Subject: Folding camera drone for our spring range

Hello,

We sell toys and small electronics through two retail chains that reopen our prices every year. We need a folding four-rotor camera drone for beginners, children included. It sits at the cheap end of the shelf, so cost comes first, though it should look dearer than it is. We expect to sell 100,000 a year.

Folded, with its propellers on, it must fit our case pocket of 150 x 120 x 65 mm. Flying weight must stay under 250 g. A child must be able to fold it without tools, with no more than 3 N at an arm's end, and it must stay open or folded by itself.

One battery should give 14 minutes of mixed flying. Our transport papers cover only single-cell 3.7 V lithium polymer packs. We sell spares, so the pack must swap without tools. It should charge outside the drone from 5 V USB in under five hours.

The camera streams 1080p to a phone and tilts from the remote control, from 25 degrees above the horizon to straight down. The drone must hover hands-off indoors.

It will be treated roughly. Allow for 15 N from a hand at an arm's end, and for a landing that puts five times its weight on one point. A blocked propeller must lose power within half a second. It flies in dry weather, from 0 to 40 °C.

We assume you have the usual trade around you: board assembly, machining, die casting, printing and coating, sheet metal, moulding, wire work, and dealers in motors, cells, cameras and fasteners.

Please send us a proposal.

Regards,
Product management

# The design

### What the drone has to carry

I aim for 175 g, well below the 250 g limit. Hover then takes 0.175 × 9.81 / 4 = 0.43 N per rotor. I expect about 0.96 N from each rotor at 10,000 rpm, which is 2.2 times the weight. At 250 g the ratio would be only 1.6, which is thin for a beginner in a gust.

The handling loads are 15 N at a motor and 5 × 0.175 × 9.81 = 8.6 N on one leg.

### Folding into the pocket

The arms are about 75 mm long, and the rotors are 124 mm across. Fore and aft, the rotor centres are 132 mm apart, so the discs clear each other by 8 mm.

| Option | Result | Verdict |
|---|---|---|
| Fixed arms | over 200 mm wide at the motors | too wide |
| Four folding arms on one level | two arms side by side per flank, about 129 mm wide | too wide |
| Rigid propellers on folded arms | about 204 mm long with blades lengthways | too long |
| Arms on two levels, folding blades | about 134 x 102 x 55 mm | chosen |
| 90 mm rotors | 124/90 = 1.4 times the ideal hover power; 14 minutes takes about 7.6 Wh, with 1.5 W of video unchanged | more than the cell holds |

The front arms pivot 33.3 mm above the floor and fold back through 118°. The rear arms pivot at 12.3 mm and fold forward under them through 97°. The rear arms fold first, because the front arms' legs would strike them if they were still open. Folded, the rear blade screws reach 29.7 mm and the front hinge ledges start at 30.5 mm, a gap of 0.8 mm. The blades themselves come slightly closer.

### Rotors on a single cell

A 1503 brushless outrunner drives each rotor directly. At 3,800 rpm per volt, 0.27 ohm and 4 A it reaches (3.7 − 4 × 0.27) × 3,800 = 9,960 rpm. Its torque constant is 2.5 mN m/A. The estimated 4 mN m in hover lies under the 6 mN m rating, and the peak is 9 mN m. Full speed asks more: 4 × 2.5 = 10 mN m before the motor's own drag. Its maker must confirm that torque, or the current limit must drop to 3.6 A, at a cost in thrust.

Mean power is put at 24 W, so 14 minutes takes 5.6 Wh. A 1,500 mAh cell holds 5.55 Wh and would be flat. I take 2,000 mAh, or 7.4 Wh.

Each drive is limited to 4.5 A. With the video board and servo that makes 4 × 4.5 + 0.8 = 18.8 A, under the connector's 20 A and the cell's 30 A. For the connector, the drives' limits must be accurate to 6 %.

A blade of about 0.75 g pulls with 25 N at full speed. Its shoulder screw therefore seats on a metal post of the motor bell, and the plastic hub carries none of that pull.

The rotors run open, and at full speed their tips reach π × 0.124 × 10,000 / 60 = 65 m/s, which can injure a child's eye or fingers before the blocked-rotor cut-off acts. For a drone that children fly, that is a need missed. Before release each rotor must get a clip-on guard. Sockets on the front arms alone would leave the two rear rotors without one, so all four arms have such a socket, 4 mm under the motor's seat. Still to be worked out are the guard's shape where the front blades pass over the edge of the nose, a clip that holds it in a socket only about 3.6 mm deep on the front arms and 4.1 mm on the rear ones, and weight and flight time with the guards on. The model has no guards.

### Hinges that a child can work

Each arm's eye turns on a 4.4 mm pin, half moulded on each shell, with a screw through both halves. This needs no separate pin or washer. The bore has 0.1 mm of play.

A steel leaf drops into a notch at each end of the swing. At 16 N/mm, bent by 0.55 + 0.37 mm, it pushes with 15 N at a radius of 4.8 mm and lets go at 0.07 N m before friction. That is about 0.9 N at the motor. In flight, rotor reaction and 1 g of braking ask about 0.02 N m. An ABS leaf of the same stiffness would be 1.1 mm thick and strained 2.4 %, too much for a part that stays loaded.

The arm is a channel with 1.1 mm walls, closed below by a cover. A rib runs through the neck, where the section modulus is about 45 mm³: 15 N × 72 mm / 45 = 24 MPa, against about 40 MPa for ABS at yield.

### Camera under the nose

The pod turns between two cheeks, 20.5 mm above the floor. Its farthest corner swings at 15.4 mm, which leaves 5 mm to the table with the arms open and 3 mm with them folded. Open, the drone stands on the front arms' legs and two feet under the tail; folded, it stands on four feet.

The servo sits inside the pod, and its output is fixed in one cheek. The tilt runs from 30° up to 120° down, 150° from a 160° servo. A pod of about 10 g with its centre 5 mm off the axis needs 0.5 mN m; the servo is rated at 7.

A chromed bezel frames three windows. Two are decorative and have no camera behind them.

### Battery, board and leads

The battery slides in from the tail and latches with a barb on a springy tongue. An off-centre rib under the case stops it going in upside down. The charger in the pack gives 0.54 A: 2.0 / 0.54 = 3.7 h, about 4 h with the final taper. A thermistor lies on the cell.

The main board lies on a deck above the battery. A barometer holds height, and a downward camera holds position.

Three wires from each motor run through the arm and round the hinge to the board, where silicone supports the solder joints. The camera's flex and the servo lead leave the pod in a loop long enough for the whole tilt. The radio aerial lies across the nose, away from board and cell.

### Materials and processes

At 100,000 a year, moulds pay for every plastic piece. Walls are 1.1 to 1.2 mm with mostly 1° of draft, and 2.5° where steel shuts on steel.

| Pieces | Material | Process | What it asks |
|---|---|---|---|
| Shells, deck, button, panel | ABS | injection moulding | open, cored shapes; one slide, for the lead window |
| Arms, covers | ABS | injection moulding | channels open on one side |
| Pod, cradle, caps, faceplate, battery case | ABS | injection moulding | slides only at the cradle's cheeks |
| Bezel | ABS | injection moulding, chromed | one flat frame |
| Nose lenses; side lenses | PC; acrylic | injection moulding | flat backs |
| Blades; hubs | PA6; PA6-GF30 | injection moulding | blades in two hands |
| Arm detents | stainless spring steel 301 | stamping | bends across the grain |
| Blade screws | steel 23MnB4 | cold heading, rolled thread, hardening | relief under the shoulder |
| Boards | FR4 | etching and placing | flat outlines |
| Cell tape, barometer pad | foam | die cutting | rounded corners |

Motors, servo, cameras, video board, cell, connectors and standard screws are bought.

### Building and repair

1. Build the arms with their motors, the camera unit and the battery pack separately.
2. Fit the video board and camera unit to the lower shell, then the nose lenses and lights.
3. Add the rear arms, their detents and the deck, then the front arms, their detents and the main board.
4. Solder the motor wires to the main board and plug in its other leads.
5. Close the top shell with six screws from below, fit hubs and blades, and slide in the battery.

A blade changes with one hexagon key. An arm needs the shell opened and three joints resoldered. I accept that, because it saves four motor connectors.

### Check against the email

| Target | Verdict |
|---|---|
| Pocket 150 x 120 x 65 mm | met: about 134 x 102 x 55 mm, with the blades laid along the arms and no guards on |
| Under 250 g | 175 g estimated without guards; to be weighed with them |
| 14 minutes | 5.6 of 7.4 Wh without guards; to be tested with them |
| Fold under 3 N, stay put | about 0.9 N before friction; to be tested |
| Single 3.7 V cell, swap without tools | met: one 3.7 V cell; a thumb sinks the latch's barb by 1.4 mm and the pack slides out |
| USB charge under 5 h | about 4 h calculated; to be tested |
| Tilt 25° up to straight down | met: 30° up, 120° down; the remote control isn't in the model yet and must be chosen |
| 1080p to a phone | 1080p module and Wi-Fi board; stream to be tested |
| Hands-off hover indoors | to be tested |
| 15 N at an arm's end | 24 MPa in the neck; hinge to be tested |
| Five times its weight on one point | 8.6 N × 77 mm / 45 mm³ = 15 MPa in the neck, about 7 MPa in a leg; to be tested |
| Blocked rotor off in 0.5 s | set to 0.2 s; to be tested |
| For beginners, children included | missed: the open rotors can injure a child |
| Dry, 0 to 40 °C | vents above and below; heat at 40 °C and flight time at 0 °C to be tested |
| Dearer look | chromed camera face; the buyer judges |
| 100,000 a year, low cost | all plastic pieces moulded; not costed: pieces, moulds and assembly need prices before release |

The hinge is the weak spot. With 15 N at the motor, its 9 mm eye puts at least 125 N on each end of a plastic pin. The stress at the pin's root must still be worked out, and the pin thickened if ABS can't bear it. Its 0.1 mm of play can also let the motor move by about 0.8 mm, enough to close the gap between the folded rear rotors and the hinges above them; the bore must fit closer or the rear motors sit lower. The camera has no dampers, so software must steady the picture, and the servo's plastic gears take any knock on the pod. About 1.3 N at its corner already overpowers the servo's 20 mN m, so the drive needs a slipping clutch or stronger gears.

design.py (build123d, millimetres) builds the pieces and their assembly, and ends with product, the parts list, where each made piece names the folder of its shop programs. Its other words: bodies: what moves as one, the first standing still; joins: how the copies of a body hold; joints: a tree, each at 0 in the pose drawn; after: joints that move first; holds_by: the pair that keeps a setting, or hand, or load; stops: copies that meet at the end of a range; cables: drawn only; order: each copy with the way it comes from, and how far; show: about six seconds of the product at work; comes_out: pulls right out; bends: pressed aside as the other moves; in_place: wound, tied or threaded where it sits; limbs: a latch, tab or flap that bends as part of its piece; yearly: how many are made in a year; spec: the ratings, loads, sizes and flows of such a product; drives: what moves each axis; tools: tool points with their payload; balances: it walks, flies, swims or balances. Part 1 of 3:

FILE: design.py
"""U2 Pro S folding camera quadcopter: x to the right, y to the tail, z up."""

import math
from functools import cache

from build123d import *


ADD, CUT, KEEP = Mode.ADD, Mode.SUBTRACT, Mode.INTERSECT
SIDES = (-1, 1)  # left, right

# Mouldings and their screws
WALL = 1.2  # shells
THIN = 1.1  # arms, deck, pod and battery case
DRAFT = 1.0
SHUT_DRAFT = 2.5  # notches, where steel shuts on steel
PLAY = 0.2
GATE_ROOM = 0.4  # a gated rim that sits in a recess is set back for the gate's stub
SCREW, PILOT, CLEAR, BOSS, WELL = 1.7, 1.35, 1.9, 4.0, 3.6  # thread-forming screw 1.7
SMALL_SCREW, SMALL_PILOT, SMALL_CLEAR, SMALL_BOSS, SMALL_WELL = 1.4, 1.1, 1.6, 3.2, 2.9  # the same, 1.4
SHORT, LONG = 5, 10  # screw lengths

# Top shell. Rings are the right half, nose to tail: x, y, z, length of the corner's blend.
SEAM_Z, TAIL_SEAM_Z, EAVE_Z = 41.0, 21.5, 44.4
SEAM_STEP = (8, 28)  # the seam falls between these y
WAIST = 20.4
SKIRT_RING = [(0, -67.3, 20, 8), (14.3, -66, 20, 4), (28.9, -51.4, 20, 3), (28.3, -4.2, 20, 2), (20.6, 6.6, 20, 1), (20.2, 22, 20, 5), (20.2, 55.4, 20, 1.5), (18.7, 59.7, 20, 1.5)]
EDGE_RING = [(0, -66.3, 45.2, 8), (13.9, -65, 45.2, 4), (27.8, -51, 45.6, 3), (27.3, -4.6, 45.8, 2), (20, 5.8, 46.8, 1), (18.4, 22, 46.2, 5), (16.9, 47.5, 43.8, 1.5), (13.4, 57, 42.6, 1.5)]
BEVEL_RING = [(0, -57.6, 49.6, 7), (11.6, -57.2, 49.6, 3), (20.4, -49.4, 50.2, 2.5), (21.6, -7, 50.6, 2), (16.6, 2.4, 50.4, 1), (15.6, 22, 48.6, 5), (14.6, 46.6, 45.8, 1.5), (12, 54.8, 44.9, 1.5)]
CROWN = [(-70, 47.2), (-45, 49.2), (-20, 50), (5, 49.4), (30, 47.2), (65, 42.9)]  # y, z on the centre line
CROWN_HALF, CROWN_FALL = 32, 1.2
SHOULDER = [(14, 37.5, 0), (29.6, 37.5, 2.5), (29.2, 49, 4), (27.6, 56, 1.5), (17, 58.6, 0), (14, 58.6, 0)]
SHOULDER_SLOPE = ((13, 30), (31, 22.8))  # x, z
VENT_Y, VENT_HALF, VENT_COUNT, VENT_SLOT = -45.6, 13.6, 12, (1.2, 1.6)
BROW = [(VENT_Y, 14, 50.1), (-24, 19.5, 49.3)]  # y, half width, z of the raised brow behind the vents
SCOOP = [(-56.5, 49.0), (VENT_Y - 1.1, 48.1)]  # y, z of the ramp in front of them
BUTTON_Y, BUTTON_D, BUTTON_Z = 1, 9.8, 49.6
BUTTON_TAB, BUTTON_TAB_W, BUTTON_TAB_Z = 17, 5, 46.2
BUTTON_GAP = 0.25  # over the switch, so that no tolerance holds it down
BUTTON_SLIT, BUTTON_SLIT_X = (0.7, 3.4, 0.35), 2.5  # width, length and depth of the two seams that run aft from the button
PANEL = [(-7.3, -11, 0.8), (7.3, -11, 0.8), (6.6, 11, 0.8), (-6.6, 11, 0.8)]
PANEL_Y, PANEL_Z, PANEL_TILT, PANEL_RIBS, PANEL_RIB_PITCH = 38.3, 44.2, -6.5, 6, 2.0
NOSE_SCREW, NOSE_SCREW_Z = (22, -41.5), 39.0

# Nose lights
LIGHT_AT, LIGHT_TURN, LENS_D, LENS_RING_D = (23.1, -56.0), 45, 6.6, 8.0
LENS_EARS, LENS_BACK = (9.0, 3.4), 2.6
LED_BOARD, LED_BOARD_BACK, LED_WIRE = (10, 8, 0.8), 5.8, (1.3, 2.3)

# Lower shell
CHIN_Z, BELLY_Z = 36.2, 8.0
NOSE_RING = [(0, -66.5, 8), (14, -65.2, 4), (28, -51.1, 3), (27.8, -28, 0), (17, -23, 0)]  # x, y, blend
CHIN_RING = [(0, -61, 8), (17.4, -60.8, 4), (27.4, -50.8, 3), (27.2, -28, 0), (17, -23, 0)]
NOSE_BACK = [(26.7, -33.9, 0), (17, -25.6, 0)]  # inside
TUB = [(16.5, -39, 2), (WAIST, -35, 2), (WAIST, 55.5, 1.5), (18.8, 59.9, 1.5)]
BILGE = [(12.5, 0), (9.8, 1.2), (BELLY_Z, 3.8)]  # z, how far in
FRONT_LEDGE = [(18, -30, 0), (25.5, -30, 1.5), (28, -24, 3), (26, -17.4, 2.5), (18, -17.4, 0)]
REAR_LEDGE = [(17, 42.6, 0), (29.3, 42.6, 3.5), (29.2, 49, 4), (27.6, 56, 1.5), (17, 58.6, 0)]
REAR_LEDGE_ROOM = [(17, 53.4, 0), (26.7, 54.2, 0), (26.5, 55.2, 0), (17, 57.4, 0)]
LEDGE_T, LEDGE_WELL = 2.8, 1.4
FOOT_D, FOOT_DRAFT = 6.0, 5
FEET = [(12.4, 49, 0), (6.5, -31, 1.5)]  # x, y, z of the sole; the front pair keeps the camera off the table when the arms are folded
RAIL_X, RAIL_Y, CROSS_RAIL_Y, CROSS_RAIL_X = 7.5, (21, 59), (-17, -9), 13  # the battery slides on these
PACK_STOP_T, PACK_STOP_TOP = 1.2, 33  # ribs from the front wall through the deck posts, on which the battery stops
DECK_POST, DECK_NICHE, DECK_POST_D = (11.5, -28.6), (17.5, 2), 5.4
BELLY_VENTS = [(-20, 5), (-10, 7), (27, 5), (37, 5)]  # y, slots in the row
BELLY_VENT, BELLY_VENT_PITCH = (1.2, 7), 2.6
LIP_TABS = [(7, -63.7, 5), (25.9, -35.3, 90)]  # x, y, angle
LEAD_WINDOW, LEAD_WINDOW_Z = (10, 4), 23.5  # in the front wall; the camera's leads pass it with their plugs on
AERIAL_FORK, AERIAL_Z, AERIAL_D = (6, -58.5), 41.5, 0.8  # two forks hold the aerial across the nose

# Arms. Each is drawn from its pivot along x and folds towards +y; z = 0 is the ledge under its eye.
PIVOT_D, EYE_BORE, COLLAR_D, HUB_D, FLANGE_R = 4.4, 4.5, 6.4, 6.5, 4.8  # pins and bore share one taper, with 0.1 of play
EYE_FOOT, EYE_TOP, FLANGE_Z, STUB_Z = 0.1, 9.0, 6.8, 4.0  # the eye stands between ledge and collar with 0.1 of end play
PIVOT_DRAFT, COVER_START = 0.5, 4.0
NECK_DIMPLE, NECK_DIMPLE_AT = (1.6, 0.25), (8, -0.5)  # diameter and depth; x and y
FOLDED_SPLAY = 8  # folded arms stand this far off the body's side
BUMPER = (22.4, 23.8)  # a folded front arm lands on a rib, this far from its pivot
POD_R, ARM_LOW, ARM_HIGH = 8.8, -7, 12
KEEL = (2.6, 18, -1.2, 0.3)
ARMS = {
    "front": dict(pivot=(23.4, -22, 33.3), motor=(85, -66, 41), blades=60,
                  plan=[(0, 0, 5.1, 4.8), (4, 0, 5.1, 4.8), (13, -0.6, 5.3, 3.9)], tip=(5.3, 3.9),  # x, centre, half widths low and high
                  back=[(17, 10.7)], belly=[(-8, PLAY), (11, PLAY), (25, -2.8)], pod_floor=-1.0,
                  ramp=(10.2, 13.8), screws=(24, 44, 63)),
    "rear": dict(pivot=(23.4, 47, 12.3), motor=(96, 66, 16), blades=104,
                 plan=[(0, 0, 5.1, 4.8), (4, 0, 5.1, 4.8), (11, 0, 4.3, 2.9)], tip=(4.3, 2.9),
                 back=[(19, 10.7)], belly=[(-8, PLAY), (15, PLAY), (26, -5.3)], pod_floor=-5.5,
                 ramp=(9.4, 17.4), screws=(27, 45, 62)),
}
GUARD_OFFSET, GUARD_R, GUARD_DROP = 3.5, 10.4, 4.0  # socket for a clip-on propeller guard, its rim so far under the motor's seat; the guards are left off
LEG_OFFSET, LEG_TOP, LEG_TIP = 5.3, (7.6, 6.4), (3.6, 3.2)
LEG_SCREW, LEG_PAD_T = (4.7, 5.1), 1.4  # a screw on each side of the leg, from the motor's axis; the plate that it clamps
# The detent is a leaf of 16 N/mm on two knife edges. It presses with 9 N, which holds the eye against its pin, lets go at about 0.07 N m, and is then strained 0.5 %.
DETENT_LEAF, DETENT_BEND, DETENT_DEPTH, DETENT_PRELOAD = (0.25, 19, 6.0), 1.2, 0.55, 0.55
DETENT_LEAD, DETENT_SEAT = 2, 0.37  # each notch lies so many degrees past its stop: the nose sits so deep on its flank and keeps the arm against the stop
DETENT_X, DETENT_SLOT, DETENT_SPAN, DETENT_Z, NOTCH_X = 17.5, 0.8, 16, 5.0, 18.5
DETENT_TOP, DETENT_GRIP, DETENT_LEAD_IN = DETENT_Z + DETENT_LEAF[2], 0.05, 0.6  # the ramps bend the leaf to its preload as it is pressed in

# Motor 1503 and propeller
BELL_D, BELL_Z, BELL_TOP, MOTOR_BASE_D, MOTOR_BASE_T = 18.5, 2.4, 8.5, 16.8, 2.0
STATOR_D, STATOR_H, STATOR_Z, SLOTS, POLES, BELL_BAR_T = 15, 3, 2.9, 9, 12, 1.8
SHAFT_D, BEARING, TUBE_D, TUBE_TOP = 1.5, (4, 2), 5.6, 6.0  # bearing 681X, 1.5 x 4 x 2
MOTOR_SCREW, MOTOR_SCREW_R, MOTOR_SCREW_L, MOTOR_SEAT_T = 1.6, 5.5, 3, 1.2
BLADE_PIVOT_R, PROP_HUB_T, BLADE_ROOT_D, BLADE_ROOT_H, BLADE_BORE = 5.2, 1.1, 6.0, 3.0, 3.4
BLADE_HEAD, BLADE_SHOULDER, BLADE_THREAD = (5.0, 0.9), (3.25, 3.1), (1.6, 2.5)  # diameter, length
BLADE_RELIEF = (1.15, 0.4)  # the thread runs out into a neck thinner than the tapped hole's core, so that the shoulder reaches its seat
BELL_POST = (2.8, 1.2)  # two tapped posts of the bell stand through the hub: the shoulders seat on metal, and the tips stay 0.7 over the coils
HUB_BORE = SHAFT_D - 0.02  # the hub is pressed on the shaft
BLADE_KEY, FINE_PITCH = (1.3, 1.2), 0.35  # hexagon socket; pitch of M1.6
BLADE_LAG, BLADE_LEAD = 120, 131  # a blade swings back until it meets the hub, and on until it meets its fellow
BLADE_EDGE, BLADE_BEVEL = 0.25, 0.02  # the trailing edge's thickness, and its draft both ways from the parting
AEROFOIL = [(0, 0, 0), (0.04, 0.17, 0.6), (0.15, 0.58, 0.9), (0.38, 1, 1), (0.7, 0.72, 0.85), (0.9, 0.28, 0.68), (1, 0, 0)]  # shares of chord, camber and thickness; full aft, so that the melt reaches the edge
# radius, leading edge y and z, trailing edge y and z, camber, thickness; the tip is raised, so that a drooping blade clears arm and shell
BLADE_ROWS = [(7, 2.0, 0.0, -2.0, 0.0, 0.0, 2.2), (12, 4.9, 1.9, -4.5, -1.0, 0.4, 1.5), (18, 6.7, 2.5, -6.9, -1.6, 0.8, 1.2), (26, 6.9, 2.4, -8.5, -1.9, 0.9, 1.1),
              (38, 6.3, 2.1, -8.5, -1.5, 0.9, 1.0), (50, 5.1, 1.6, -6.6, -0.8, 0.7, 0.9), (58, 3.8, 1.2, -4.0, -0.2, 0.4, 0.8), (62, 2.6, 1.1, -1.9, 0.2, 0.2, 0.7)]

# Camera. The pod is drawn about its tilt axis, looking along z with y up.
TILT_Y, TILT_Z = -55.5, 20.5
TILT_RANGE, STRAIGHT_DOWN = (-30, 120), 90
FACE = [(7.3, -11.3, 1.2), (8.6, 0.2, 3), (12, 7.8, 0.8), (9.6, 11.3, 0.8)]
POD_WAIST = [(10.6, -11.4, 3), (12, -4, 3), (12.1, 7.9, 0.8), (9.7, 11.4, 0.8)]
POD_BACK = [(8.5, -5.6, 2), (11, -3, 1), (11, 3.6, 0.8), (9, 5.6, 0.8)]
FACE_Z, WAIST_Z, POD_KNEE_Z, POD_BACK_Z, POD_FRONT_T = 9.5, 5.0, -6.0, -11.7, 1.5
BEZEL_T, BEZEL_BAR, BEZEL_KNOT = 1.1, 1.1, 2.5
MAIN_LENS_Y, MAIN_LENS_D, SIDE_LENS_AT, SIDE_LENS_D = -4.7, 6.6, (5.2, 6.3), 5.4
CAMERA_BODY, SERVO_BODY, SERVO_END = (8, 3.7), (14, 6.2, 13.7), 8.6
SPLINE, SPLINE_TEETH, SPLINE_PRESS = (3.0, 2.6, 3.4), 15, 0.015  # the servo's output: tip, root, length; the cap is pressed on and screwed
TRUNNION_D, TRUNNION_END, TRUNNION_BORE = 5.0, 9.2, 2.8
HORN_SEAT = TRUNNION_END + SPLINE[2] + WALL
POD_SLOT, POD_SLOT_Y = (8.4, 3.4), -8.3  # the camera's flex, 6 wide, and the servo's lead leave here with their plugs on
THRUST_PAD, POD_TAB_X = 7.6, 6.0
CHEEK_X, CHEEK_R, CAP_STEPS, CAP_EDGE = (13.0, 17.8), 8.0, [(7.3, 19.2), (5.3, 20.5)], 0.3
CHEEK_ARM = [(-3.4, 2.2), (3.4, -2.2), (14.3, 14.9), (5.3, 14.9)]  # from the axis
CRADLE_PLATE, CRADLE_T, CRADLE_BOSS, CRADLE_BOSS_H = (-51, -40.2), 1.3, (8, -47), 4.5

# Battery: cell 902865 in its case
CELL, CELL_Y, CELL_TAPE, TAPE_CORNER = (28, 65, 9), 23.9, 0.5, 2
CASE = [(15.5, -24.2, 1.5), (15.5, 67, 1.5)]  # it stands 7 proud of the tail, for thumb and finger
CASE_Z, CASE_SEAM_Z, CASE_TOP = 21.8, 29.8, 35.2
LATCH_W, LATCH_SLOT, LATCH_ROOT, LATCH_END, LATCH_BARB_Y, LATCH_BARB = 16, 1.25, 41, CASE[1][1], 56.3, 1.4  # the barb stands 1.0 behind the lintel
LATCH_T, LATCH_TAPER, LATCH_BED, LATCH_APRON = (1.7, 1.3), (49, 56), 10, 1.5  # thickness at root and barb, and where it falls; the lid is as thick over the bed before it
KEY_X, KEY = -4.5, (1.2, 1.5)  # a rib under the tray runs in a notch of the sill; upside down it meets the lintel
GRIP_Y, GRIP_RIB = (60.7, 62.8, 64.9), (1.0, 0.7)  # ribs round the proud end: width, height
PACK_BOARD, PACK_BOARD_AT = (28, 13, 0.8), (0, -16.4, 25.0)
PACK_SOCKET, BLADE_PITCH, BLADE_CONTACT = (12, 6, 3.8), 6, (3.0, 4.5, 0.6)  # 2-pole blade connector
SOCKET_LEAD_IN, PLUG_GAP = 0.6, 0.3  # the connector's faces stay apart when the case meets its stops
CELL_TAB, CELL_TAB_W = (3.6, -12.3), 5
PACK_RIB_L = 2  # the lid's rib on the board lies along the tabs
THERMISTOR, THERMISTOR_HOLES = (3.6, 12, 0.5), [(7.7, -11.2), (7.7, -12.8)]
USB_Y, USB_MOUTH = -16.4, 8.8  # USB micro-B
CHARGE_LAMP, LAMP_WINDOW = (8.6, -21.8), (1.2, 3)  # the charging lamp shows through a slit in the tray's front: width, height

# Deck and boards
DECK_Z, DECK_HALF, DECK_Y, DECK_WALLS = 35.5, 16.8, (-34, 45), [(-21, -3), (6, 32)]
DECK_TAIL = 15  # behind its walls the deck narrows to this half width, clear of the top shell's tapering tail
DECK_RIB_Y = 22  # from here two ribs overlap the walls and carry the board's rear posts
DECK_HOLES = [(x, y) for x in (-6, 6) for y in (-6, 8, 19, 29)]
MAIN_BOARD, MAIN_BOARD_AT, BOARD_REAR_SCREW = (30, 79, 1.0), (0, 2, 40.0), (11.5, 37.5)
BATTERY_PLUG = (12, 5.5, 14)
BATTERY_PLUG_Y = CASE[0][1] - PLUG_GAP - BATTERY_PLUG[1] / 2
SOCKET_Y, SOCKET_BODY = -34.7, (4.2, 2.9)  # JST SH, 1.0 pitch, side entry
PLUG_GRIP = 0.02
SOCKETS = {"left light": (-10.6, 2), "servo": (-4.0, 3), "video": (3.6, 4), "right light": (10.8, 2)}  # x, poles
PHASE_PADS = {"front": [(13, y) for y in (-22, -18, -14)], "rear": [(13, y) for y in (10, 14, 18)]}
SWITCH_H, SWITCH_TRAVEL = 2.1, 0.25  # tact switch EVQP2602M, 3.5 N
BAROMETER_AT, FOAM, FOAM_CORNER = (-11.7, 30), (6, 6, 3), 1
AERIAL_AT, AERIAL_SOCKET, AERIAL_PIN, AERIAL_PLUG = (0.7, 39.6), (2, 0.3), (1.4, 0.4), (2.0, 0.9, 3.2)  # MHF4, 1.2 high when mated
PHASE_WIRE_D, RELIEF_BEAD = 0.8, (2.6, 2.0)  # the bead's width and height
VIDEO_BOARD, VIDEO_AT, VIDEO_SCREWS = (22, 28, 0.8), (0, -9.5, 13.6), [(-8.5, -11), (8.5, 11)]
CAMERA_SOCKETS, CAMERA_SOCKET, CAMERA_PLUG, CAMERA_TONGUE = [(0, -11.5), (0, 12)], (7, 2.4, 0.8), (7.6, 3.6, 0.3), (6, 1.2, 0.6)  # board-to-board, 24 poles
VIDEO_SOCKET_AT = (7, SOCKET_BODY[0] / 2 - VIDEO_BOARD[1] / 2)
FLOW_CAMERA, FLOW_AT, FLOW_LENS_D = (8, 3.5), (0, 12), 5.0


# ---------------------------------------------------------------- sketches and features


def both(half):
    """A whole outline from its right half."""
    return [*half, *((-p[0], *p[1:]) for p in reversed(half) if p[0])]


def on_side(outline, side):
    return [(side * p[0], *p[1:]) for p in outline]


def oblong(x0, x1, y0, y1, radius=0):
    return [(x0, y0, radius), (x1, y0, radius), (x1, y1, radius), (x0, y1, radius)]


def centred(width, length, x=0, y=0, radius=0):
    return oblong(x - width / 2, x + width / 2, y - length / 2, y + length / 2, radius)


def corners(outline):
    return zip([outline[-1], *outline[:-1]], outline, [*outline[1:], outline[0]])


def inset(outline, by):
    """The outline moved in by so much; a third number in a point is its corner radius."""
    hand = math.copysign(1, sum(a[0] * b[1] - b[0] * a[1] for a, b, _ in corners(outline)))
    moved = []
    for a, b, c in corners(outline):
        u, v = Vector(b[0] - a[0], b[1] - a[1]).normalized(), Vector(c[0] - b[0], c[1] - b[1]).normalized()
        step = Vector(-u.Y - v.Y, u.X + v.X) * (hand * by / (1 + u.dot(v)))
        rest = b[2:]
        if len(b) == 3 and b[2]:
            rest = (max(b[2] - by * hand * math.copysign(1, u.cross(v).Z), 0.2),)
        moved.append((b[0] + step.X, b[1] + step.Y, *rest))
    return moved


def sketch(outline, z=0, on=Plane.XY):
    """A face from corner points (x, y, radius)."""
    bends = []
    for a, b, c in corners(outline):
        at = Vector(b[0], b[1], z)
        u, v = (Vector(a[0], a[1], z) - at).normalized(), (Vector(c[0], c[1], z) - at).normalized()
        reach = (b[2] if len(b) > 2 else 0) / math.tan(math.radians(u.get_angle(v) / 2))
        bends.append((at + u * reach, at + v * reach, -u if reach > 1e-6 else None))
    edges = []
    for _, (start, end, way), following in corners(bends):
        edges += [Edge.make_tangent_arc(start, way, end)] if way else []
        edges.append(Edge.make_line(end, following[0]))
    return on * Face(Wire(edges))


def ring(points):
    """A closed line in space through (x, y, z, blend), its corners blended."""
    bends = []
    for a, b, c in corners(points):
        at = Vector(b[:3])
        bends.append((at + (Vector(a[:3]) - at).normalized() * b[3], at, at + (Vector(c[:3]) - at).normalized() * b[3]))
    edges = []
    for _, bend, following in corners(bends):
        edges += [Edge.make_bezier(*bend)] if (bend[0] - bend[2]).length else []
        edges.append(Edge.make_line(bend[2], following[0]))
    return Wire(edges)


def lean(height, draft=DRAFT):
    return abs(height) * math.tan(math.radians(draft))


def pad(outline, z0, z1, draft=DRAFT, mode=ADD, on=Plane.XY):
    """An outline at z0, drawn to z1; it narrows on the way by the draft."""
    return loft([sketch(outline, z0, on), sketch(inset(outline, lean(z1 - z0, draft)), z1, on)], ruled=True, mode=mode)


def turned(profile, x=0, y=0, mode=ADD, on=Plane.XY):
    """A profile (radius, z) revolved about an upright through x, y."""
    place = Plane(on.from_local_coords((x, y, 0)), x_dir=on.x_dir, z_dir=on.z_dir)
    return revolve(place * sketch(profile, on=Plane.XZ), Axis(place.origin, place.z_dir), mode=mode)


def post(x, y, d, z0, z1, draft=DRAFT, mode=ADD, on=Plane.XY):
    """A round post or hole, d across at z0; it narrows towards z1 by the draft."""
    return turned([(0, z0), (d / 2, z0), (d / 2 - lean(z1 - z0, draft), z1), (0, z1)], x, y, mode, on)


def pilot(x, y, d, z0, z1, mode=CUT):
    """A cored hole for a thread-forming screw, with a lead-in at z0."""
    way = math.copysign(0.25, z1 - z0)
    turned([(0, z0), (d / 2 + abs(way), z0), (d / 2, z0 + way), (d / 2 - lean(z1 - z0, 0.55) * (abs(z1 - z0) > 6), z1), (0, z1)], x, y, mode)


def gate_flat(y, z):
    """Sets back the rim that lies at y on a thin piece whose back is at z."""
    pad(centred(40, 2 * GATE_ROOM, 0, y), z, z + 2 * THIN, 0, CUT)


def domed(d, z0, z1, rise, at=(0, 0)):
    """A lens: a drafted disc from z0 to z1, crowned by so much."""
    top, rim = Vector(0, 0, z1 + rise), [Vector(d / 2 - lean(z1 - z0), 0, z1), Vector(d / 2, 0, z0), Vector(0, 0, z0)]
    section = Face(Wire([Edge.make_tangent_arc(top, (1, 0, 0), rim[0]), *map(Edge.make_line, rim, [*rim[1:], top])]))
    return revolve(Pos(*at) * section, Axis((*at, 0), (0, 0, 1)))


def slab(profile, on, mode=ADD, half=120):
    """A side profile drawn right through the piece."""
    return extrude(sketch(profile, on=on), half, both=True, mode=mode)


def along(line, at):
    """The height of a broken line (place, height) at a place."""
    a, b = next(((a, b) for a, b in zip(line, line[1:]) if at <= b[0]), line[-2:])
    return a[1] + (b[1] - a[1]) * (at - a[0]) / (b[0] - a[0])


def polar(radius, angle, x=0, y=0):
    return x + radius * math.cos(math.radians(angle)), y + radius * math.sin(math.radians(angle))


# ---------------------------------------------------------------- where the arms lie

for kind, arm in ARMS.items():
    run = Vector(arm["motor"][:2]) - Vector(arm["pivot"][:2])
    arm["length"], arm["seat"] = run.length, arm["motor"][2] - arm["pivot"][2]
    arm["heading"] = math.degrees(math.atan2(run.Y, run.X))
    arm["way"] = 1 if kind == "front" else -1  # the right arm folds this way about z
    arm["fold"] = 90 - FOLDED_SPLAY - arm["way"] * arm["heading"]


def on_arm(kind, x, y, folded=False):
    """A point of the right arm's plan, in the body's plan."""
    arm = ARMS[kind]
    heading = arm["heading"] + folded * arm["way"] * arm["fold"]
    return polar(y, heading + 90 * arm["way"], *polar(x, heading, *arm["pivot"][:2]))


def arm_plan(kind, z, skin=0.0):
    """The beam's outline at a height, moved in by skin at its sides."""
    arm = ARMS[kind]
    rows = [(x, y, along([(ARM_LOW, low), (ARM_HIGH, high)], z) - skin) for x, y, low, high in (*arm["plan"], (arm["length"], 0, *arm["tip"]))]
    return [*((x, y - half) for x, y, half in rows), *((x, y + half) for x, y, half in reversed(rows))]


def stop_face(kind):
    """The shell's face that the open right arm bears on."""
    root, knee, beam = arm_plan(kind, PLAY)[:3]
    return [on_arm(kind, *root), on_arm(kind, *knee), on_arm(kind, knee[0] + 1.3 * (beam[0] - knee[0]), min(knee[1] + 1.3 * (beam[1] - knee[1]), knee[1]) - PLAY)]


def notch_end(kind):
    """Where the folded right arm meets the side wall: the y at which the wall's notch ends."""
    flank = [on_arm(kind, *p, folded=True) for p in arm_plan(kind, PLAY)[:4:-1]]
    return along(flank[1:], WAIST - lean(SEAM_Z - ARMS[kind]["pivot"][2]))


def arm_notch(kind):
    """Plan of the room that the right arm's eye and neck sweep."""
    face, end, inner, outer = stop_face(kind), notch_end(kind), NOTCH_X, 36
    return [(inner, face[0][1]), *face, (outer, face[-1][1]), (outer, end), (inner, end)]


def light_plane(side):
    """The face of a nose light: z looks out, y up."""
    out = polar(1, -90 + side * LIGHT_TURN)
    return Plane((side * LIGHT_AT[0], LIGHT_AT[1], SEAM_Z), x_dir=(-out[1], out[0], 0), z_dir=(*out, 0))


def light_stand(side):
    """A plan at the foot of a nose light: y runs inward."""
    face = light_plane(side)
    return Plane((face.origin.X, face.origin.Y, 0), x_dir=face.x_dir, z_dir=(0, 0, 1))


def lens_seat(side, mode=CUT):
    hole, mouth = LENS_D / 2 + 0.1, LENS_RING_D / 2
    turned([(0, 1), (mouth, 1), (mouth, -0.1), (hole, -0.5), (hole, -LENS_BACK - 0.1), (0, -LENS_BACK - 0.1)], mode=mode, on=light_plane(side))


def under_seam(mode=ADD, floor=-30):
    """All that lies below the stepped seam between the shells."""
    return slab([(-120, floor), (120, floor), (120, TAIL_SEAM_Z), (SEAM_STEP[1], TAIL_SEAM_Z), (SEAM_STEP[0], SEAM_Z), (-120, SEAM_Z)], Plane.YZ, mode)


def detent_holder(side, kind, z0):
    """Two slotted posts that take the ends of a detent leaf. A rib pinches it on the line of each mouth, about which its end is free to swing."""
    (_, y, ledge), (thick, length, _) = ARMS[kind]["pivot"], DETENT_LEAF
    floor, top, seat, back = ledge + DETENT_Z, ledge + EYE_TOP, DETENT_X - DETENT_SLOT / 2, DETENT_X + DETENT_SLOT / 2
    for end in SIDES:
        mouth, tip, crest = y + end * DETENT_SPAN / 2, y + end * (length / 2 + 0.1), seat + thick - DETENT_GRIP
        pad(on_side(oblong(DETENT_X - 1.55, DETENT_X + 1.35, mouth, y + end * (length / 2 + 1.3)), side), top, z0, -0.5)
        pad(on_side(oblong(seat, back, mouth - end, tip), side), floor, top + 1, -0.5, CUT)
        loft([sketch(on_side(oblong(seat - lead_in, back, mouth - end, tip), side), z) for z, lead_in in ((top - 1, 0), (top, DETENT_LEAD_IN))], ruled=True, mode=CUT)
        pad(on_side([(crest, mouth), (back + 0.1, mouth), (back + 0.1, mouth + end), (crest, mouth + end * 0.3)], side), floor, top - 1.5, 0)


# ---------------------------------------------------------------- shells

PANEL_PLANE = Plane((0, PANEL_Y, PANEL_Z), x_dir=(1, 0, 0), z_dir=(0, *polar(1, 90 + PANEL_TILT)))


@cache
def top_skin(depth=0.0):
    """The top shell's outer body, or the body that lies so deep under it."""
    def sunk(half, inward, down):
        return [(x, y, z - down, blend) for x, y, z, blend in inset(both(half), inward)]

    bevel = sunk(BEVEL_RING, 0.45 * depth, 0.9 * depth)
    rings = [sunk(SKIRT_RING, depth, depth), sunk(EDGE_RING, depth, 0.65 * depth), bevel, [(x, y, 54, blend) for x, y, _, blend in bevel]]
    sky = []
    for y, z in CROWN:
        left, right = Vector(-CROWN_HALF, y, z - depth - CROWN_FALL), Vector(CROWN_HALF, y, z - depth - CROWN_FALL)
        frame = [right, Vector(CROWN_HALF, y, 60), Vector(-CROWN_HALF, y, 60), left]
        sky.append(Face(Wire([Edge.make_three_point_arc(left, (0, y, z - depth), right), *map(Edge.make_line, frame, frame[1:])])))
    with BuildPart() as skin:
        add(Solid.make_loft([ring(r) for r in rings], ruled=True))
        loft(sky, mode=CUT)
        loft([sketch(both([(half + 4 - depth / 2, z - 2 - depth), (half - depth / 2, z - depth)]), -(y + depth), Plane.XZ) for y, half, z in BROW], ruled=True)  # brow behind the vents
        for side in SIDES:
            add(shoulder(side, depth))
    return skin.part


@cache
def shoulder(side, depth):
    """The sloping roof over a rear arm's eye."""
    (x0, z0), (x1, z1) = SHOULDER_SLOPE
    with BuildPart() as roof:
        pad(on_side(inset(SHOULDER, depth), side), SKIRT_RING[0][2] - depth, z0, 3)
        slab(on_side([(x0, z0 - 1.1 * depth), (x1, z1 - 1.1 * depth), (x1, 40), (x0, 40)], side), Plane.XZ, CUT)
    return roof.part


def eave_room(side, mode=CUT):
    """The folded front arm lies under the top shell's eave."""
    root, knee, beam = stop_face("front")
    corner = (WAIST, along([root, knee], WAIST))
    pad(on_side([corner, knee, beam, (34, beam[1]), (34, -3), (23, 7.4), (WAIST, 6.2)], side), SEAM_Z - PLAY, EAVE_Z, SHUT_DRAFT, mode)


def eye_gap(side, mode=CUT):
    root, knee, _ = stop_face("front")
    pad(on_side([(NOTCH_X, root[1]), root, knee, (knee[0], notch_end("front") + 0.6), (NOTCH_X, notch_end("front") + 0.6)], side),
        SEAM_Z - PLAY, ARMS["front"]["pivot"][2] + EYE_TOP + PLAY, SHUT_DRAFT, mode)


def battery_door(mode=CUT):
    pad(oblong(-CASE[0][0] - 0.9, CASE[0][0] + 0.9, 48, 66), TAIL_SEAM_Z - 1, CASE_TOP + 0.3, SHUT_DRAFT, mode)


@cache
def top_fittings():
    """Walls, bosses and pads inside the top shell."""
    root, knee, beam = stop_face("front")
    roof = CROWN[2][1] + 2
    with BuildPart() as fittings:
        for side in SIDES:
            pad(on_side([(WAIST - THIN, 7), (WAIST - THIN, root[1] - 0.8), (knee[0] - 0.8, knee[1] - 0.9), (beam[0] - 0.8, beam[1] - 0.9),
                         (beam[0] + 1, beam[1]), (WAIST + 1, root[1]), (WAIST + 1, 7)], side), SEAM_Z, roof, -0.6)  # side wall under the eave
            post(side * NOSE_SCREW[0], NOSE_SCREW[1], BOSS - PLAY, NOSE_SCREW_Z, roof, -DRAFT)
            pad(on_side(centred(4, THIN, WAIST - 2.8, notch_end("front") + 2.4), side), SEAM_Z, roof, -0.5)  # backs that wall where the folded arm bears
            for end in SIDES:  # keepers over the ends of the detents
                for arm, reach in ((ARMS["front"], DETENT_X + 0.5), (ARMS["rear"], WAIST + 1)):
                    _, y, z = arm["pivot"]
                    pad(on_side(centred(reach - DETENT_X + 0.5, THIN, (reach + DETENT_X - 0.5) / 2, y + end * (DETENT_SPAN / 2 - 0.5)), side), z + DETENT_TOP + PLAY, roof, -0.5)
        pad(centred(BUTTON_TAB_W + 3, 3.4, 0, BUTTON_Y - BUTTON_TAB + 1.7), BUTTON_TAB_Z + THIN, roof, -DRAFT)
        pad(centred(2 * VENT_HALF + 2.2, 8, 0, VENT_Y - 3), SCOOP[1][1] - THIN, roof, -DRAFT)
        add(panel_well(-THIN, THIN + PLAY))
        add(top_skin(WALL / 2), mode=KEEP)
    return fittings.part


@cache
def panel_well(floor, margin):
    """The panel's outline, margin larger, from its sloping floor upward."""
    with BuildPart() as well:
        pad([(x, y + PANEL_Y, r) for x, y, r in inset(PANEL, -margin)], PANEL_Z - 3, PANEL_Z + 8, -DRAFT)
        split(bisect_by=PANEL_PLANE.offset(floor))
    return well.part


def air_scoop(mode=CUT):
    (y0, z0), (y1, z1), top = *SCOOP, BROW[0][2] + 0.2
    slab([(y0, z0), (y1, z1), (VENT_Y + 0.1, top), (y0, top)], Plane.YZ, mode, VENT_HALF + 0.6)


def pivot_places():
    return [(side * arm["pivot"][0], *arm["pivot"][1:]) for arm in ARMS.values() for side in SIDES]


def make_top_shell():
    tab_y = BUTTON_Y - BUTTON_TAB + 1.7
    with BuildPart() as shell:
        add(top_skin())
        add(top_skin(WALL), mode=CUT)
        under_seam(CUT)
        add(top_fittings())
        with BuildPart(mode=CUT):
            battery_door(ADD)
            for side in SIDES:
                eave_room(side, ADD)
                eye_gap(side, ADD)
                lens_seat(side, ADD)
        with BuildPart():  # upper half of each pivot
            for x, y, z in pivot_places():
                post(x, y, COLLAR_D, z + EYE_TOP, z + 2 * EYE_TOP, -DRAFT)
            add(top_skin(WALL / 2), mode=KEEP)
            for x, y, z in pivot_places():
                turned([(0, z + STUB_Z), (PIVOT_D / 2 - 0.35, z + STUB_Z), (PIVOT_D / 2 - lean(EYE_TOP - STUB_Z, PIVOT_DRAFT), z + STUB_Z + 0.4), (PIVOT_D / 2, z + EYE_TOP), (0, z + EYE_TOP)], x, y)
            for side in SIDES:  # pegs for the button's tab
                post(side * 2, tab_y, 1.2, BUTTON_TAB_Z + THIN, BUTTON_TAB_Z - 0.4, 0)
        with BuildPart(mode=CUT):
            for side in SIDES:
                pilot(side * NOSE_SCREW[0], NOSE_SCREW[1], PILOT, NOSE_SCREW_Z, NOSE_SCREW_Z + 6.8, ADD)
            for x, y, z in pivot_places():
                pilot(x, y, PILOT, z + STUB_Z, z + (14 if y < 0 else 12), ADD)
            air_scoop(ADD)
            with Locations((0, SCOOP[1][0] + 0.1, SCOOP[1][1])), GridLocations(2 * VENT_HALF / VENT_COUNT, 0, VENT_COUNT, 1):
                Box(*VENT_SLOT, 8)
            post(0, BUTTON_Y, BUTTON_D + 0.5, BUTTON_Z - 3, BUTTON_Z + 2, 0)
            for side in SIDES:
                wide, long, deep = BUTTON_SLIT
                start = BUTTON_Y + BUTTON_D / 2 - 1
                pad(centred(wide, long + 1, side * BUTTON_SLIT_X, start + long / 2 - 0.5), along(CROWN, start + long / 2) - deep, BUTTON_Z + 2, -DRAFT)
            add(panel_well(0, 0.1))
    return shell.part


@cache
def lower_skin(depth=0.0):
    """The lower shell's outer body, or the body that lies so deep inside it."""
    def nose(half, z):
        whole = inset(both([(x, y, z, blend) for x, y, blend in half]), depth)
        if depth:
            back = [(x + (WALL - depth), y + (WALL - depth), z, 0) for x, y, _ in NOSE_BACK]
            whole[3:7] = [(whole[3][0], *back[0][1:]), back[1], *on_side([back[1]], -1), (whole[6][0], *back[0][1:])]
        return ring(whole)

    top = SEAM_Z + 2
    levels = [(top, -lean(2)), *((z + depth * (0.3 + 0.7 * k / 2), lean(SEAM_Z - z) + inward - 0.3 * k * depth) for k, (z, inward) in enumerate(BILGE))]
    with BuildPart() as skin:
        loft([sketch(inset(both(TUB), depth + inward), z) for z, inward in levels[:2]], ruled=True)
        loft([sketch(inset(both(TUB), depth + levels[1][1]), levels[1][0]),
              *(sketch([(x, y - (y > 0) * inward * 0.3, r) for x, y, r in inset(both(TUB), depth + inward)], z) for z, inward in levels[2:])], ruled=True)
        add(Solid.make_loft([nose(NOSE_RING, top), nose(NOSE_RING, SEAM_Z - 0.9 + 0.4 * depth), nose(CHIN_RING, CHIN_Z + depth)], ruled=True))
    return skin.part


def lower_notch(kind, side, mode=CUT):
    z = ARMS[kind]["pivot"][2]
    pad(on_side(arm_notch(kind), side), z, z + 12, -SHUT_DRAFT, mode)


@cache
def lower_fittings():
    """Rails, posts and seats inside the lower shell."""
    floor, rail_top = BELLY_Z, CASE_Z - PLAY / 2
    with BuildPart() as fittings:
        for side in SIDES:
            pad(centred(THIN, RAIL_Y[1] - RAIL_Y[0], side * RAIL_X, sum(RAIL_Y) / 2), rail_top, floor, -0.5)
            for y in CROSS_RAIL_Y:
                pad(on_side(oblong(CROSS_RAIL_X, WAIST + 1, y - THIN / 2, y + THIN / 2), side), rail_top, floor, -0.5)
            pad(on_side(oblong(DECK_POST[0] - PACK_STOP_T / 2, DECK_POST[0] + PACK_STOP_T / 2, TUB[0][1], CASE[0][1] - lean(PACK_STOP_TOP - CASE_SEAM_Z, 0.5)), side), PACK_STOP_TOP, floor, -0.5)
            pad(centred(THIN, AERIAL_D + 2 * THIN, side * AERIAL_FORK[0], AERIAL_FORK[1]), AERIAL_Z + 1, CHIN_Z, -DRAFT)
            pad(centred(2 * THIN, AERIAL_D, side * AERIAL_FORK[0], AERIAL_FORK[1]), AERIAL_Z - AERIAL_D / 2, AERIAL_Z + 2, -DRAFT, CUT)
            post(side * DECK_POST[0], DECK_POST[1], DECK_POST_D, DECK_Z, floor, -0.6)
            pad(on_side(oblong(CASE[0][0] + 0.45, WAIST + 1, DECK_NICHE[1] - 2.8, DECK_NICHE[1] + 2.8), side), DECK_Z, floor, -0.5)
            detent_holder(side, "rear", floor)
            post(side * NOSE_SCREW[0], NOSE_SCREW[1], WELL + 2 * THIN, NOSE_SCREW_Z, CHIN_Z, -DRAFT)
            post(side * CRADLE_BOSS[0], CRADLE_BOSS[1], BOSS + 2.2, CHIN_Z + CRADLE_BOSS_H + THIN, CHIN_Z, -DRAFT)
            for x, y, angle in LIP_TABS:  # tabs that line up the top shell's rim
                tab = Plane((side * x, y, 0), x_dir=(*polar(1, side * angle), 0), z_dir=(0, 0, 1))
                pad(oblong(-1.5, 1.5, -2, THIN / 2), SEAM_Z, CHIN_Z, -DRAFT, on=tab)
                pad(centred(3, THIN), SEAM_Z, SEAM_Z + 1.2, 0, on=tab)
            for end in SIDES:  # ribs behind the lens, slotted for the LED board
                half = LED_BOARD[0] / 2
                pad(oblong(end * (half - 1.4), end * (half + 1.3), LENS_BACK + 0.1, LED_BOARD_BACK + 1.2), SEAM_Z + 1.5, CHIN_Z, -0.5, on=light_stand(side))
                pad(oblong(0, end * (half + 0.1), LED_BOARD_BACK - LED_BOARD[2] - PLAY, LED_BOARD_BACK), CHIN_Z + WALL, SEAM_Z + 2, -0.5, CUT, light_stand(side))
        for x, y in VIDEO_SCREWS:
            post(VIDEO_AT[0] + x, VIDEO_AT[1] + y, SMALL_BOSS + PLAY, VIDEO_AT[2], floor, -DRAFT)
            post(VIDEO_AT[0] - x, VIDEO_AT[1] + y, 2, VIDEO_AT[2], floor, -DRAFT)
        pad(centred(FLOW_CAMERA[0] + 2.6, FLOW_CAMERA[0] + 2.6, *FLOW_AT), BELLY_Z + WALL + 2.4, floor, -DRAFT)
        pad(centred(FLOW_CAMERA[0] + PLAY, FLOW_CAMERA[0] + PLAY, *FLOW_AT), BELLY_Z + WALL, BELLY_Z + 5, -DRAFT, CUT)
        add(lower_skin(WALL / 2), mode=KEEP)
    return fittings.part


def lower_cores(mode=CUT):
    """What is cored from below: the tall posts, the screw wells and the cradle's sockets."""
    for side in SIDES:
        post(side * DECK_POST[0], DECK_POST[1], DECK_POST_D - 2, BELLY_Z - 1, DECK_Z - 6.2, 0.6, mode)
        pad(on_side(oblong(CASE[0][0] + 1.45, WAIST + 3, DECK_NICHE[1] - 1.8, DECK_NICHE[1] + 1.8), side), BELLY_Z - 1, DECK_Z - 5.8, 0.5, mode)
        post(side * NOSE_SCREW[0], NOSE_SCREW[1], WELL, CHIN_Z - 1, NOSE_SCREW_Z - 1.2, 0, mode)
        post(side * CRADLE_BOSS[0], CRADLE_BOSS[1], BOSS + PLAY, CHIN_Z - 0.5, CHIN_Z + CRADLE_BOSS_H, DRAFT, mode)
    for x, y, z in pivot_places():
        post(x, y, WELL, z - LEDGE_T - 1, z - LEDGE_T + LEDGE_WELL, 0, mode)


def bumper(side):
    """The rib that a folded front arm lands on, backed by the block under the deck's screw."""
    arm, sections = ARMS["front"], []
    for z, spread in ((arm["pivot"][2], 0), (SEAM_Z, lean(SEAM_Z - arm["pivot"][2]))):
        half = along([(ARM_LOW, arm["tip"][0]), (ARM_HIGH, arm["tip"][1])], z - arm["pivot"][2])
        near, far = (on_arm("front", x, arm_centre("front", x) + half + 0.02, folded=True) for x in (BUMPER[0] - spread, BUMPER[1] + spread))
        sections.append(sketch(on_side([near, far, (WAIST - WALL / 2, far[1]), (WAIST - WALL / 2, near[1])], side), z))
    loft(sections, ruled=True)


def foot_cores(mode=CUT):
    for side in SIDES:
        for x, y, sole in FEET:
            post(side * x, y, FOOT_D - 2 * WALL + 0.2, BELLY_Z + 1.5, sole + WALL, FOOT_DRAFT, mode)
        pad(on_side(REAR_LEDGE_ROOM, side), ARMS["rear"]["pivot"][2], TAIL_SEAM_Z + 1, -0.5, mode)


def lead_window(mode=CUT):
    pad(centred(*LEAD_WINDOW, 0, LEAD_WINDOW_Z, 1), -TUB[0][1] - 2 * WALL, 80, -DRAFT, mode, Plane.XZ)


def key_notch(mode=CUT):
    pad(centred(KEY[0] + 0.8, 2 * WALL, KEY_X, TUB[3][1] - WALL * 0.75), CASE_Z - KEY[1] - 0.4, TAIL_SEAM_Z + 1, -SHUT_DRAFT, mode)


def make_lower_shell():
    with BuildPart() as shell:
        add(lower_skin())
        with BuildPart():
            for side in SIDES:
                pad(on_side(FRONT_LEDGE, side), CHIN_Z + 0.5, ARMS["front"]["pivot"][2] - LEDGE_T)
                pad(on_side(REAR_LEDGE, side), TAIL_SEAM_Z, ARMS["rear"]["pivot"][2] - LEDGE_T)
                for x, y, sole in FEET:
                    post(side * x, y, FOOT_D, BELLY_Z + 0.5, sole, FOOT_DRAFT)
        add(lower_skin(WALL), mode=CUT)
        under_seam(KEEP)
        with BuildPart(mode=CUT):
            foot_cores(ADD)
            for side in SIDES:
                for kind in ARMS:
                    lower_notch(kind, side, ADD)
                lens_seat(side, ADD)
        add(lower_fittings())
        with BuildPart():
            for side in SIDES:
                bumper(side)
            for x, y, z in pivot_places():  # lower half of each pivot
                turned([(0, z), (PIVOT_D / 2, z), (PIVOT_D / 2 - lean(STUB_Z, PIVOT_DRAFT), z + STUB_Z - 0.4), (PIVOT_D / 2 - 0.3, z + STUB_Z), (0, z + STUB_Z)], x, y)
        with BuildPart(mode=CUT):
            lower_cores(ADD)
            for x, y, z in pivot_places():
                post(x, y, CLEAR, z - LEDGE_T, z + STUB_Z, 0)
            for side in SIDES:
                post(side * NOSE_SCREW[0], NOSE_SCREW[1], CLEAR, CHIN_Z, SEAM_Z, 0)
                post(side * CRADLE_BOSS[0], CRADLE_BOSS[1], CLEAR, CHIN_Z, SEAM_Z + 2, 0)
                pilot(side * DECK_POST[0], DECK_POST[1], PILOT, DECK_Z, DECK_Z - 5.2, ADD)
                pilot(side * DECK_NICHE[0], DECK_NICHE[1], SMALL_PILOT, DECK_Z, DECK_Z - 4.8, ADD)
            for x, y in VIDEO_SCREWS:
                pilot(VIDEO_AT[0] + x, VIDEO_AT[1] + y, SMALL_PILOT, VIDEO_AT[2], BELLY_Z + 0.9, ADD)
            lead_window(ADD)
            key_notch(ADD)
            post(*FLOW_AT, FLOW_LENS_D + 0.3, BELLY_Z - 1, BELLY_Z + 2, 0)
            for y, count in BELLY_VENTS:
                with Locations((0, y, BELLY_Z)), GridLocations(BELLY_VENT_PITCH, 0, count, 1):
                    Box(*BELLY_VENT, 2 * WALL + 0.2)
    return shell.part


def make_board_deck():
    top, board_z = DECK_Z + THIN, MAIN_BOARD_AT[2]
    front = ARMS["front"]["pivot"]
    with BuildPart() as deck:
        pad(both([(DECK_HALF, DECK_Y[0], 1.0), (DECK_HALF, DECK_WALLS[1][1], 0), (DECK_TAIL, DECK_Y[1], 1.0)]), DECK_Z, top, 0)
        for side in SIDES:
            for y0, y1 in DECK_WALLS:  # sides of the battery tunnel
                pad(on_side(oblong(DECK_HALF - WALL, DECK_HALF, y0, y1), side), DECK_Z, CASE_Z + 5, 0.55)
            pad(on_side(oblong(DECK_HALF - 2, WAIST - WALL - lean(SEAM_Z - DECK_Z) - PLAY, DECK_NICHE[1] - 2.8, DECK_NICHE[1] + 2.8, 0.5), side), DECK_Z, top, 0)
            post(side * DECK_NICHE[0], DECK_NICHE[1], SMALL_CLEAR, DECK_Z, top, 0, CUT)
            pad(on_side(oblong(DECK_NICHE[0], WAIST, DECK_NICHE[1] - SMALL_CLEAR / 2, DECK_NICHE[1] + SMALL_CLEAR / 2), side), DECK_Z, top, 0, CUT)
            detent_holder(side, "front", DECK_Z)
            post(side * DECK_POST[0], DECK_POST[1], BOSS, board_z, top, -DRAFT)
            post(side * DECK_POST[0], DECK_POST[1], CLEAR, DECK_Z, board_z, 0, CUT)
            post(side * BOARD_REAR_SCREW[0], BOARD_REAR_SCREW[1], BOSS, board_z, top, -DRAFT)
            pad(on_side(oblong(BOARD_REAR_SCREW[0] - THIN / 2, BOARD_REAR_SCREW[0] + THIN / 2, DECK_RIB_Y, BOARD_REAR_SCREW[1]), side), board_z - 0.5, top, -DRAFT)
            pilot(side * BOARD_REAR_SCREW[0], BOARD_REAR_SCREW[1], PILOT, board_z, DECK_Z)
        for end in SIDES:  # cross ribs from detent post to detent post
            pad(centred(2 * (DETENT_X - 1), THIN, 0, front[1] + end * (DETENT_SPAN / 2 + 1.7)), board_z - 0.5, top, -DRAFT)
        post(0, BUTTON_Y, 2.4, board_z, top, -DRAFT)  # under the power switch
        back = BATTERY_PLUG_Y - BATTERY_PLUG[1] / 2 - PLAY / 2
        pad(oblong(-BATTERY_PLUG[0] / 2, BATTERY_PLUG[0] / 2, back - 1.4, back), DECK_Z, board_z - BATTERY_PLUG[2], 0.6)  # backs the battery plug
        pad(oblong(-BATTERY_PLUG[0] / 2 - 0.3, BATTERY_PLUG[0] / 2 + 0.3, back, back + BATTERY_PLUG[1] + BLADE_CONTACT[1] + 0.6), DECK_Z, top, 0, CUT)
        with Locations(*((x, y, top) for x, y in DECK_HOLES)):
            Hole(3.2, THIN)
    return deck.part


def make_power_button():
    """A cap on a springy tab; its stem stands over the board's switch."""
    root = BUTTON_Y - BUTTON_TAB
    with BuildPart() as button:
        turned([(0, BUTTON_Z), (BUTTON_D / 2 - 0.3, BUTTON_Z), (BUTTON_D / 2, BUTTON_Z - 0.3), (BUTTON_D / 2 + 0.05, BUTTON_TAB_Z), (BUTTON_D / 2 - THIN, BUTTON_TAB_Z),
                (BUTTON_D / 2 - THIN - 0.05, BUTTON_Z - WALL), (0, BUTTON_Z - WALL)], 0, BUTTON_Y)
        post(0, BUTTON_Y, 2.2, BUTTON_Z - WALL, MAIN_BOARD_AT[2] + MAIN_BOARD[2] + SWITCH_H + BUTTON_GAP)
        pad(oblong(-BUTTON_TAB_W / 2 + 0.8, BUTTON_TAB_W / 2 - 0.8, root + 3, BUTTON_Y - BUTTON_D / 2 + 0.9), BUTTON_TAB_Z, BUTTON_TAB_Z + THIN, 0)
        pad(centred(BUTTON_TAB_W + 3, 3.4, 0, root + 1.7, 0.5), BUTTON_TAB_Z, BUTTON_TAB_Z + THIN, 0)
        with Locations(*((side * 2, root + 1.7, BUTTON_TAB_Z + THIN) for side in SIDES)):
            Hole(0.65, THIN)
    return button.part


def make_top_panel():
    with BuildPart() as panel:
        extrude(sketch(inset(PANEL, 0.1)), THIN, dir=(0, 0, 1))
        with Locations((0, 0, THIN)), GridLocations(PANEL_RIB_PITCH, 0, PANEL_RIBS, 1):
            Box(PANEL_RIB_PITCH / 2, PANEL[2][1] * 2 - 4, 0.5)
        gate_flat(PANEL[2][1] - 0.1, 0)
    return panel.part


def make_nose_lens():
    with BuildPart() as lens:
        domed(LENS_D, -LENS_BACK, -0.1, 0.6)
        pad(centred(*LENS_EARS, radius=0.5), -LENS_BACK, THIN - LENS_BACK, 0)
    return lens.part

# ---------------------------------------------------------------- arms


def arm_belly(kind, up=0.0):
    """The arm's underside in side view, or a line so far above it."""
    arm = ARMS[kind]
    return [(x + up / 4, z + up) for x, z in (*arm["belly"], (arm["length"] - POD_R - 1, arm["pod_floor"]), (arm["length"] + 40, arm["pod_floor"]))]


def arm_centre(kind, x):
    arm = ARMS[kind]
    return along([*(row[:2] for row in arm["plan"]), (arm["length"], 0)], x)


def under_line(line, mode=ADD):
    return slab([(-40, line[0][1]), *line[1:], (line[-1][0], -70), (-40, -70)], Plane.XZ, mode)

@cache
def arm_skin(kind, depth=0.0):
    """Neck, beam and motor pod, or the body that lies so deep inside them; open below."""
    arm = ARMS[kind]
    length, seat, (outer, inner) = arm["length"], arm["seat"], arm["ramp"]
    back = [(-8, arm["back"][0][1]), *arm["back"], (length - POD_R - 1, seat), (length + 1, seat)]
    roof = depth * MOTOR_SEAT_T / THIN
    with BuildPart() as skin:
        loft([sketch(arm_plan(kind, z, depth), z) for z in (ARM_LOW, ARM_HIGH)], ruled=True)
        slab([*((x, z - roof) for x, z in back), (length + 1, 20), (-8, 20)], Plane.XZ, CUT)
        # the beam steps down to the neck by a slanting ramp
        pad([(-20, -8), (outer + depth - 0.8, -8), (inner + depth - 0.8, 8), (-20, 8)], EYE_TOP - roof, ARM_HIGH + 1, -55, CUT)
        if not depth:
            crest = [e for e in skin.edges() if e.length > 30 and e.center().Z > seat - 1]
            chamfer(crest, 0.5)
        post(length, 0, 2 * (POD_R - depth), seat - roof, ARM_LOW, -DRAFT)
    return skin.part


def lead_gap(mode=CUT):
    """The side walls stop short of the hub, so that the motor's wires leave round it."""
    pad([(-9, -9), (0.4, -9), (0.4, 0), (3.4, 0), (3.4, 9), (-9, 9)], -1, FLANGE_Z, SHUT_DRAFT, mode)


def guard_pockets(kind, mode=CUT):
    arm = ARMS[kind]
    top = arm["seat"] - GUARD_DROP
    with BuildSketch(Plane.XY.offset(top + 1)) as pockets:
        with Locations((arm["length"] + GUARD_OFFSET, 0)):
            Circle(GUARD_R - THIN)
        with Locations((arm["length"], 0)):
            Circle(POD_R + 0.25, mode=CUT)
            Rectangle(40, THIN, mode=CUT)
            Polygon((0, 0), polar(30, -64), polar(30, 0), polar(30, 64), align=None, mode=KEEP)
    extrude(pockets.sketch.faces(), arm["pod_floor"] - top - 2, taper=0.6, mode=mode)


@cache
def arm_body(kind):
    """The arm that folds towards +y."""
    arm = ARMS[kind]
    length, seat = arm["length"], arm["seat"]
    with BuildPart() as body:
        add(arm_skin(kind))
        post(length + GUARD_OFFSET, 0, 2 * GUARD_R, seat - GUARD_DROP, ARM_LOW, -DRAFT)
        guard_pockets(kind)
        add(arm_skin(kind, THIN), mode=CUT)
        under_line(arm_belly(kind, THIN), CUT)
        lead_gap()
        turned([(0, EYE_FOOT), (HUB_D / 2 - 0.05, EYE_FOOT), (HUB_D / 2 + 0.05, FLANGE_Z), (FLANGE_R, FLANGE_Z), (FLANGE_R, EYE_TOP), (0, EYE_TOP)])
        pad([(0.6, -2.5), (3, -1), (3.6, -4.5), (0.6, -4.5)], PLAY + THIN, EYE_TOP - 0.5, -0.6)  # web from the hub to the wall that meets the stop
        with BuildPart():
            pad(oblong(*KEEL), PLAY + THIN, ARM_HIGH, -0.7)
            add(arm_skin(kind, THIN / 2), mode=KEEP)
        turned([(0, EYE_FOOT), (EYE_BORE / 2 + 0.25, EYE_FOOT), (EYE_BORE / 2, EYE_FOOT + 0.3), (EYE_BORE / 2 - lean(EYE_TOP / 2, PIVOT_DRAFT), EYE_TOP / 2),
                (EYE_BORE / 2, EYE_TOP - 0.3), (EYE_BORE / 2 + 0.25, EYE_TOP), (0, EYE_TOP)], mode=CUT)
        inward = 180 - arm["way"] * arm["heading"]
        floor, mouth = FLANGE_R - DETENT_DEPTH - 0.1, FLANGE_R + 0.2
        apex = FLANGE_R - DETENT_DEPTH - (DETENT_BEND + DETENT_LEAF[0]) * (math.sqrt(2) - 1)
        for angle in (inward + DETENT_LEAD, inward - arm["fold"] - DETENT_LEAD):  # right-angled notches for the detent: open, folded
            pad([(floor, apex - floor), (mouth, apex - mouth), (mouth, mouth - apex), (floor, floor - apex)], FLANGE_Z, EYE_TOP, 0, CUT, Plane.XY.rotated((0, 0, angle)))
        post(*NECK_DIMPLE_AT, NECK_DIMPLE[0], EYE_TOP, EYE_TOP - NECK_DIMPLE[1], 45, CUT)
        for x in arm["screws"]:
            y, foot = arm_centre(kind, x) - 0.3, cover_boss_top(kind, x)
            roof = along([*arm["back"], (length - POD_R - 1, seat)], x)
            post(x, y, SMALL_BOSS - PLAY, foot, roof - 0.7, -0.5)
            wall = along(arm_plan(kind, roof, 0.5)[:4], x)
            loft([sketch(oblong(x - 0.55, x + 0.55, wall - lean(roof - foot, 4.4), y), foot), sketch(oblong(x - 0.65, x + 0.65, wall, y), roof - 0.7)], ruled=True)
            pilot(x, y, SMALL_PILOT, foot, foot + 4.5)
        if kind == "front":
            rim = arm["pod_floor"] + THIN
            for side in SIDES:  # bosses for the leg's screws, and ribs that its heel bears on
                post(length + LEG_SCREW[0], side * LEG_SCREW[1], SMALL_BOSS - PLAY, rim, seat - 0.7, -DRAFT)
                pilot(length + LEG_SCREW[0], side * LEG_SCREW[1], SMALL_PILOT, rim, seat - MOTOR_SEAT_T)
                pad(oblong(length + 0.3, length + 0.3 + THIN, side * 2.6, side * (POD_R - 0.7)), rim, seat - 0.7, -DRAFT)
        with Locations((length, 0, seat)):
            Hole(2.2, MOTOR_SEAT_T)
            with PolarLocations(MOTOR_SCREW_R, 3):
                Hole(MOTOR_SCREW / 2 + 0.1, MOTOR_SEAT_T)
        pad(centred(2.6, 3.6, length - MOTOR_SCREW_R, 0, 0.8), seat - MOTOR_SEAT_T - 0.5, seat + 1, 0, CUT)  # for the wires
    return body.part


def cover_boss_top(kind, x):
    return along(arm_belly(kind), x) + 2.5


def leg_section(size, z, skin=0.0):
    return sketch(centred(size[0] - 2 * skin, size[1] - 2 * skin, ARMS["front"]["length"] + LEG_OFFSET, 0, max(1.2 - skin, 0.4)), z)


def leg_core(mode=CUT):
    arm = ARMS["front"]
    loft([leg_section(LEG_TOP, arm["pod_floor"] + THIN, THIN - 0.05), leg_section(LEG_TIP, 4 - arm["pivot"][2], THIN - 0.2)], ruled=True, mode=mode)


def cover_wells(kind):
    for x in ARMS[kind]["screws"]:
        post(x, arm_centre(kind, x) - 0.3, SMALL_WELL, cover_boss_top(kind, x) - WALL, cover_boss_top(kind, x) - 4, -DRAFT, CUT)
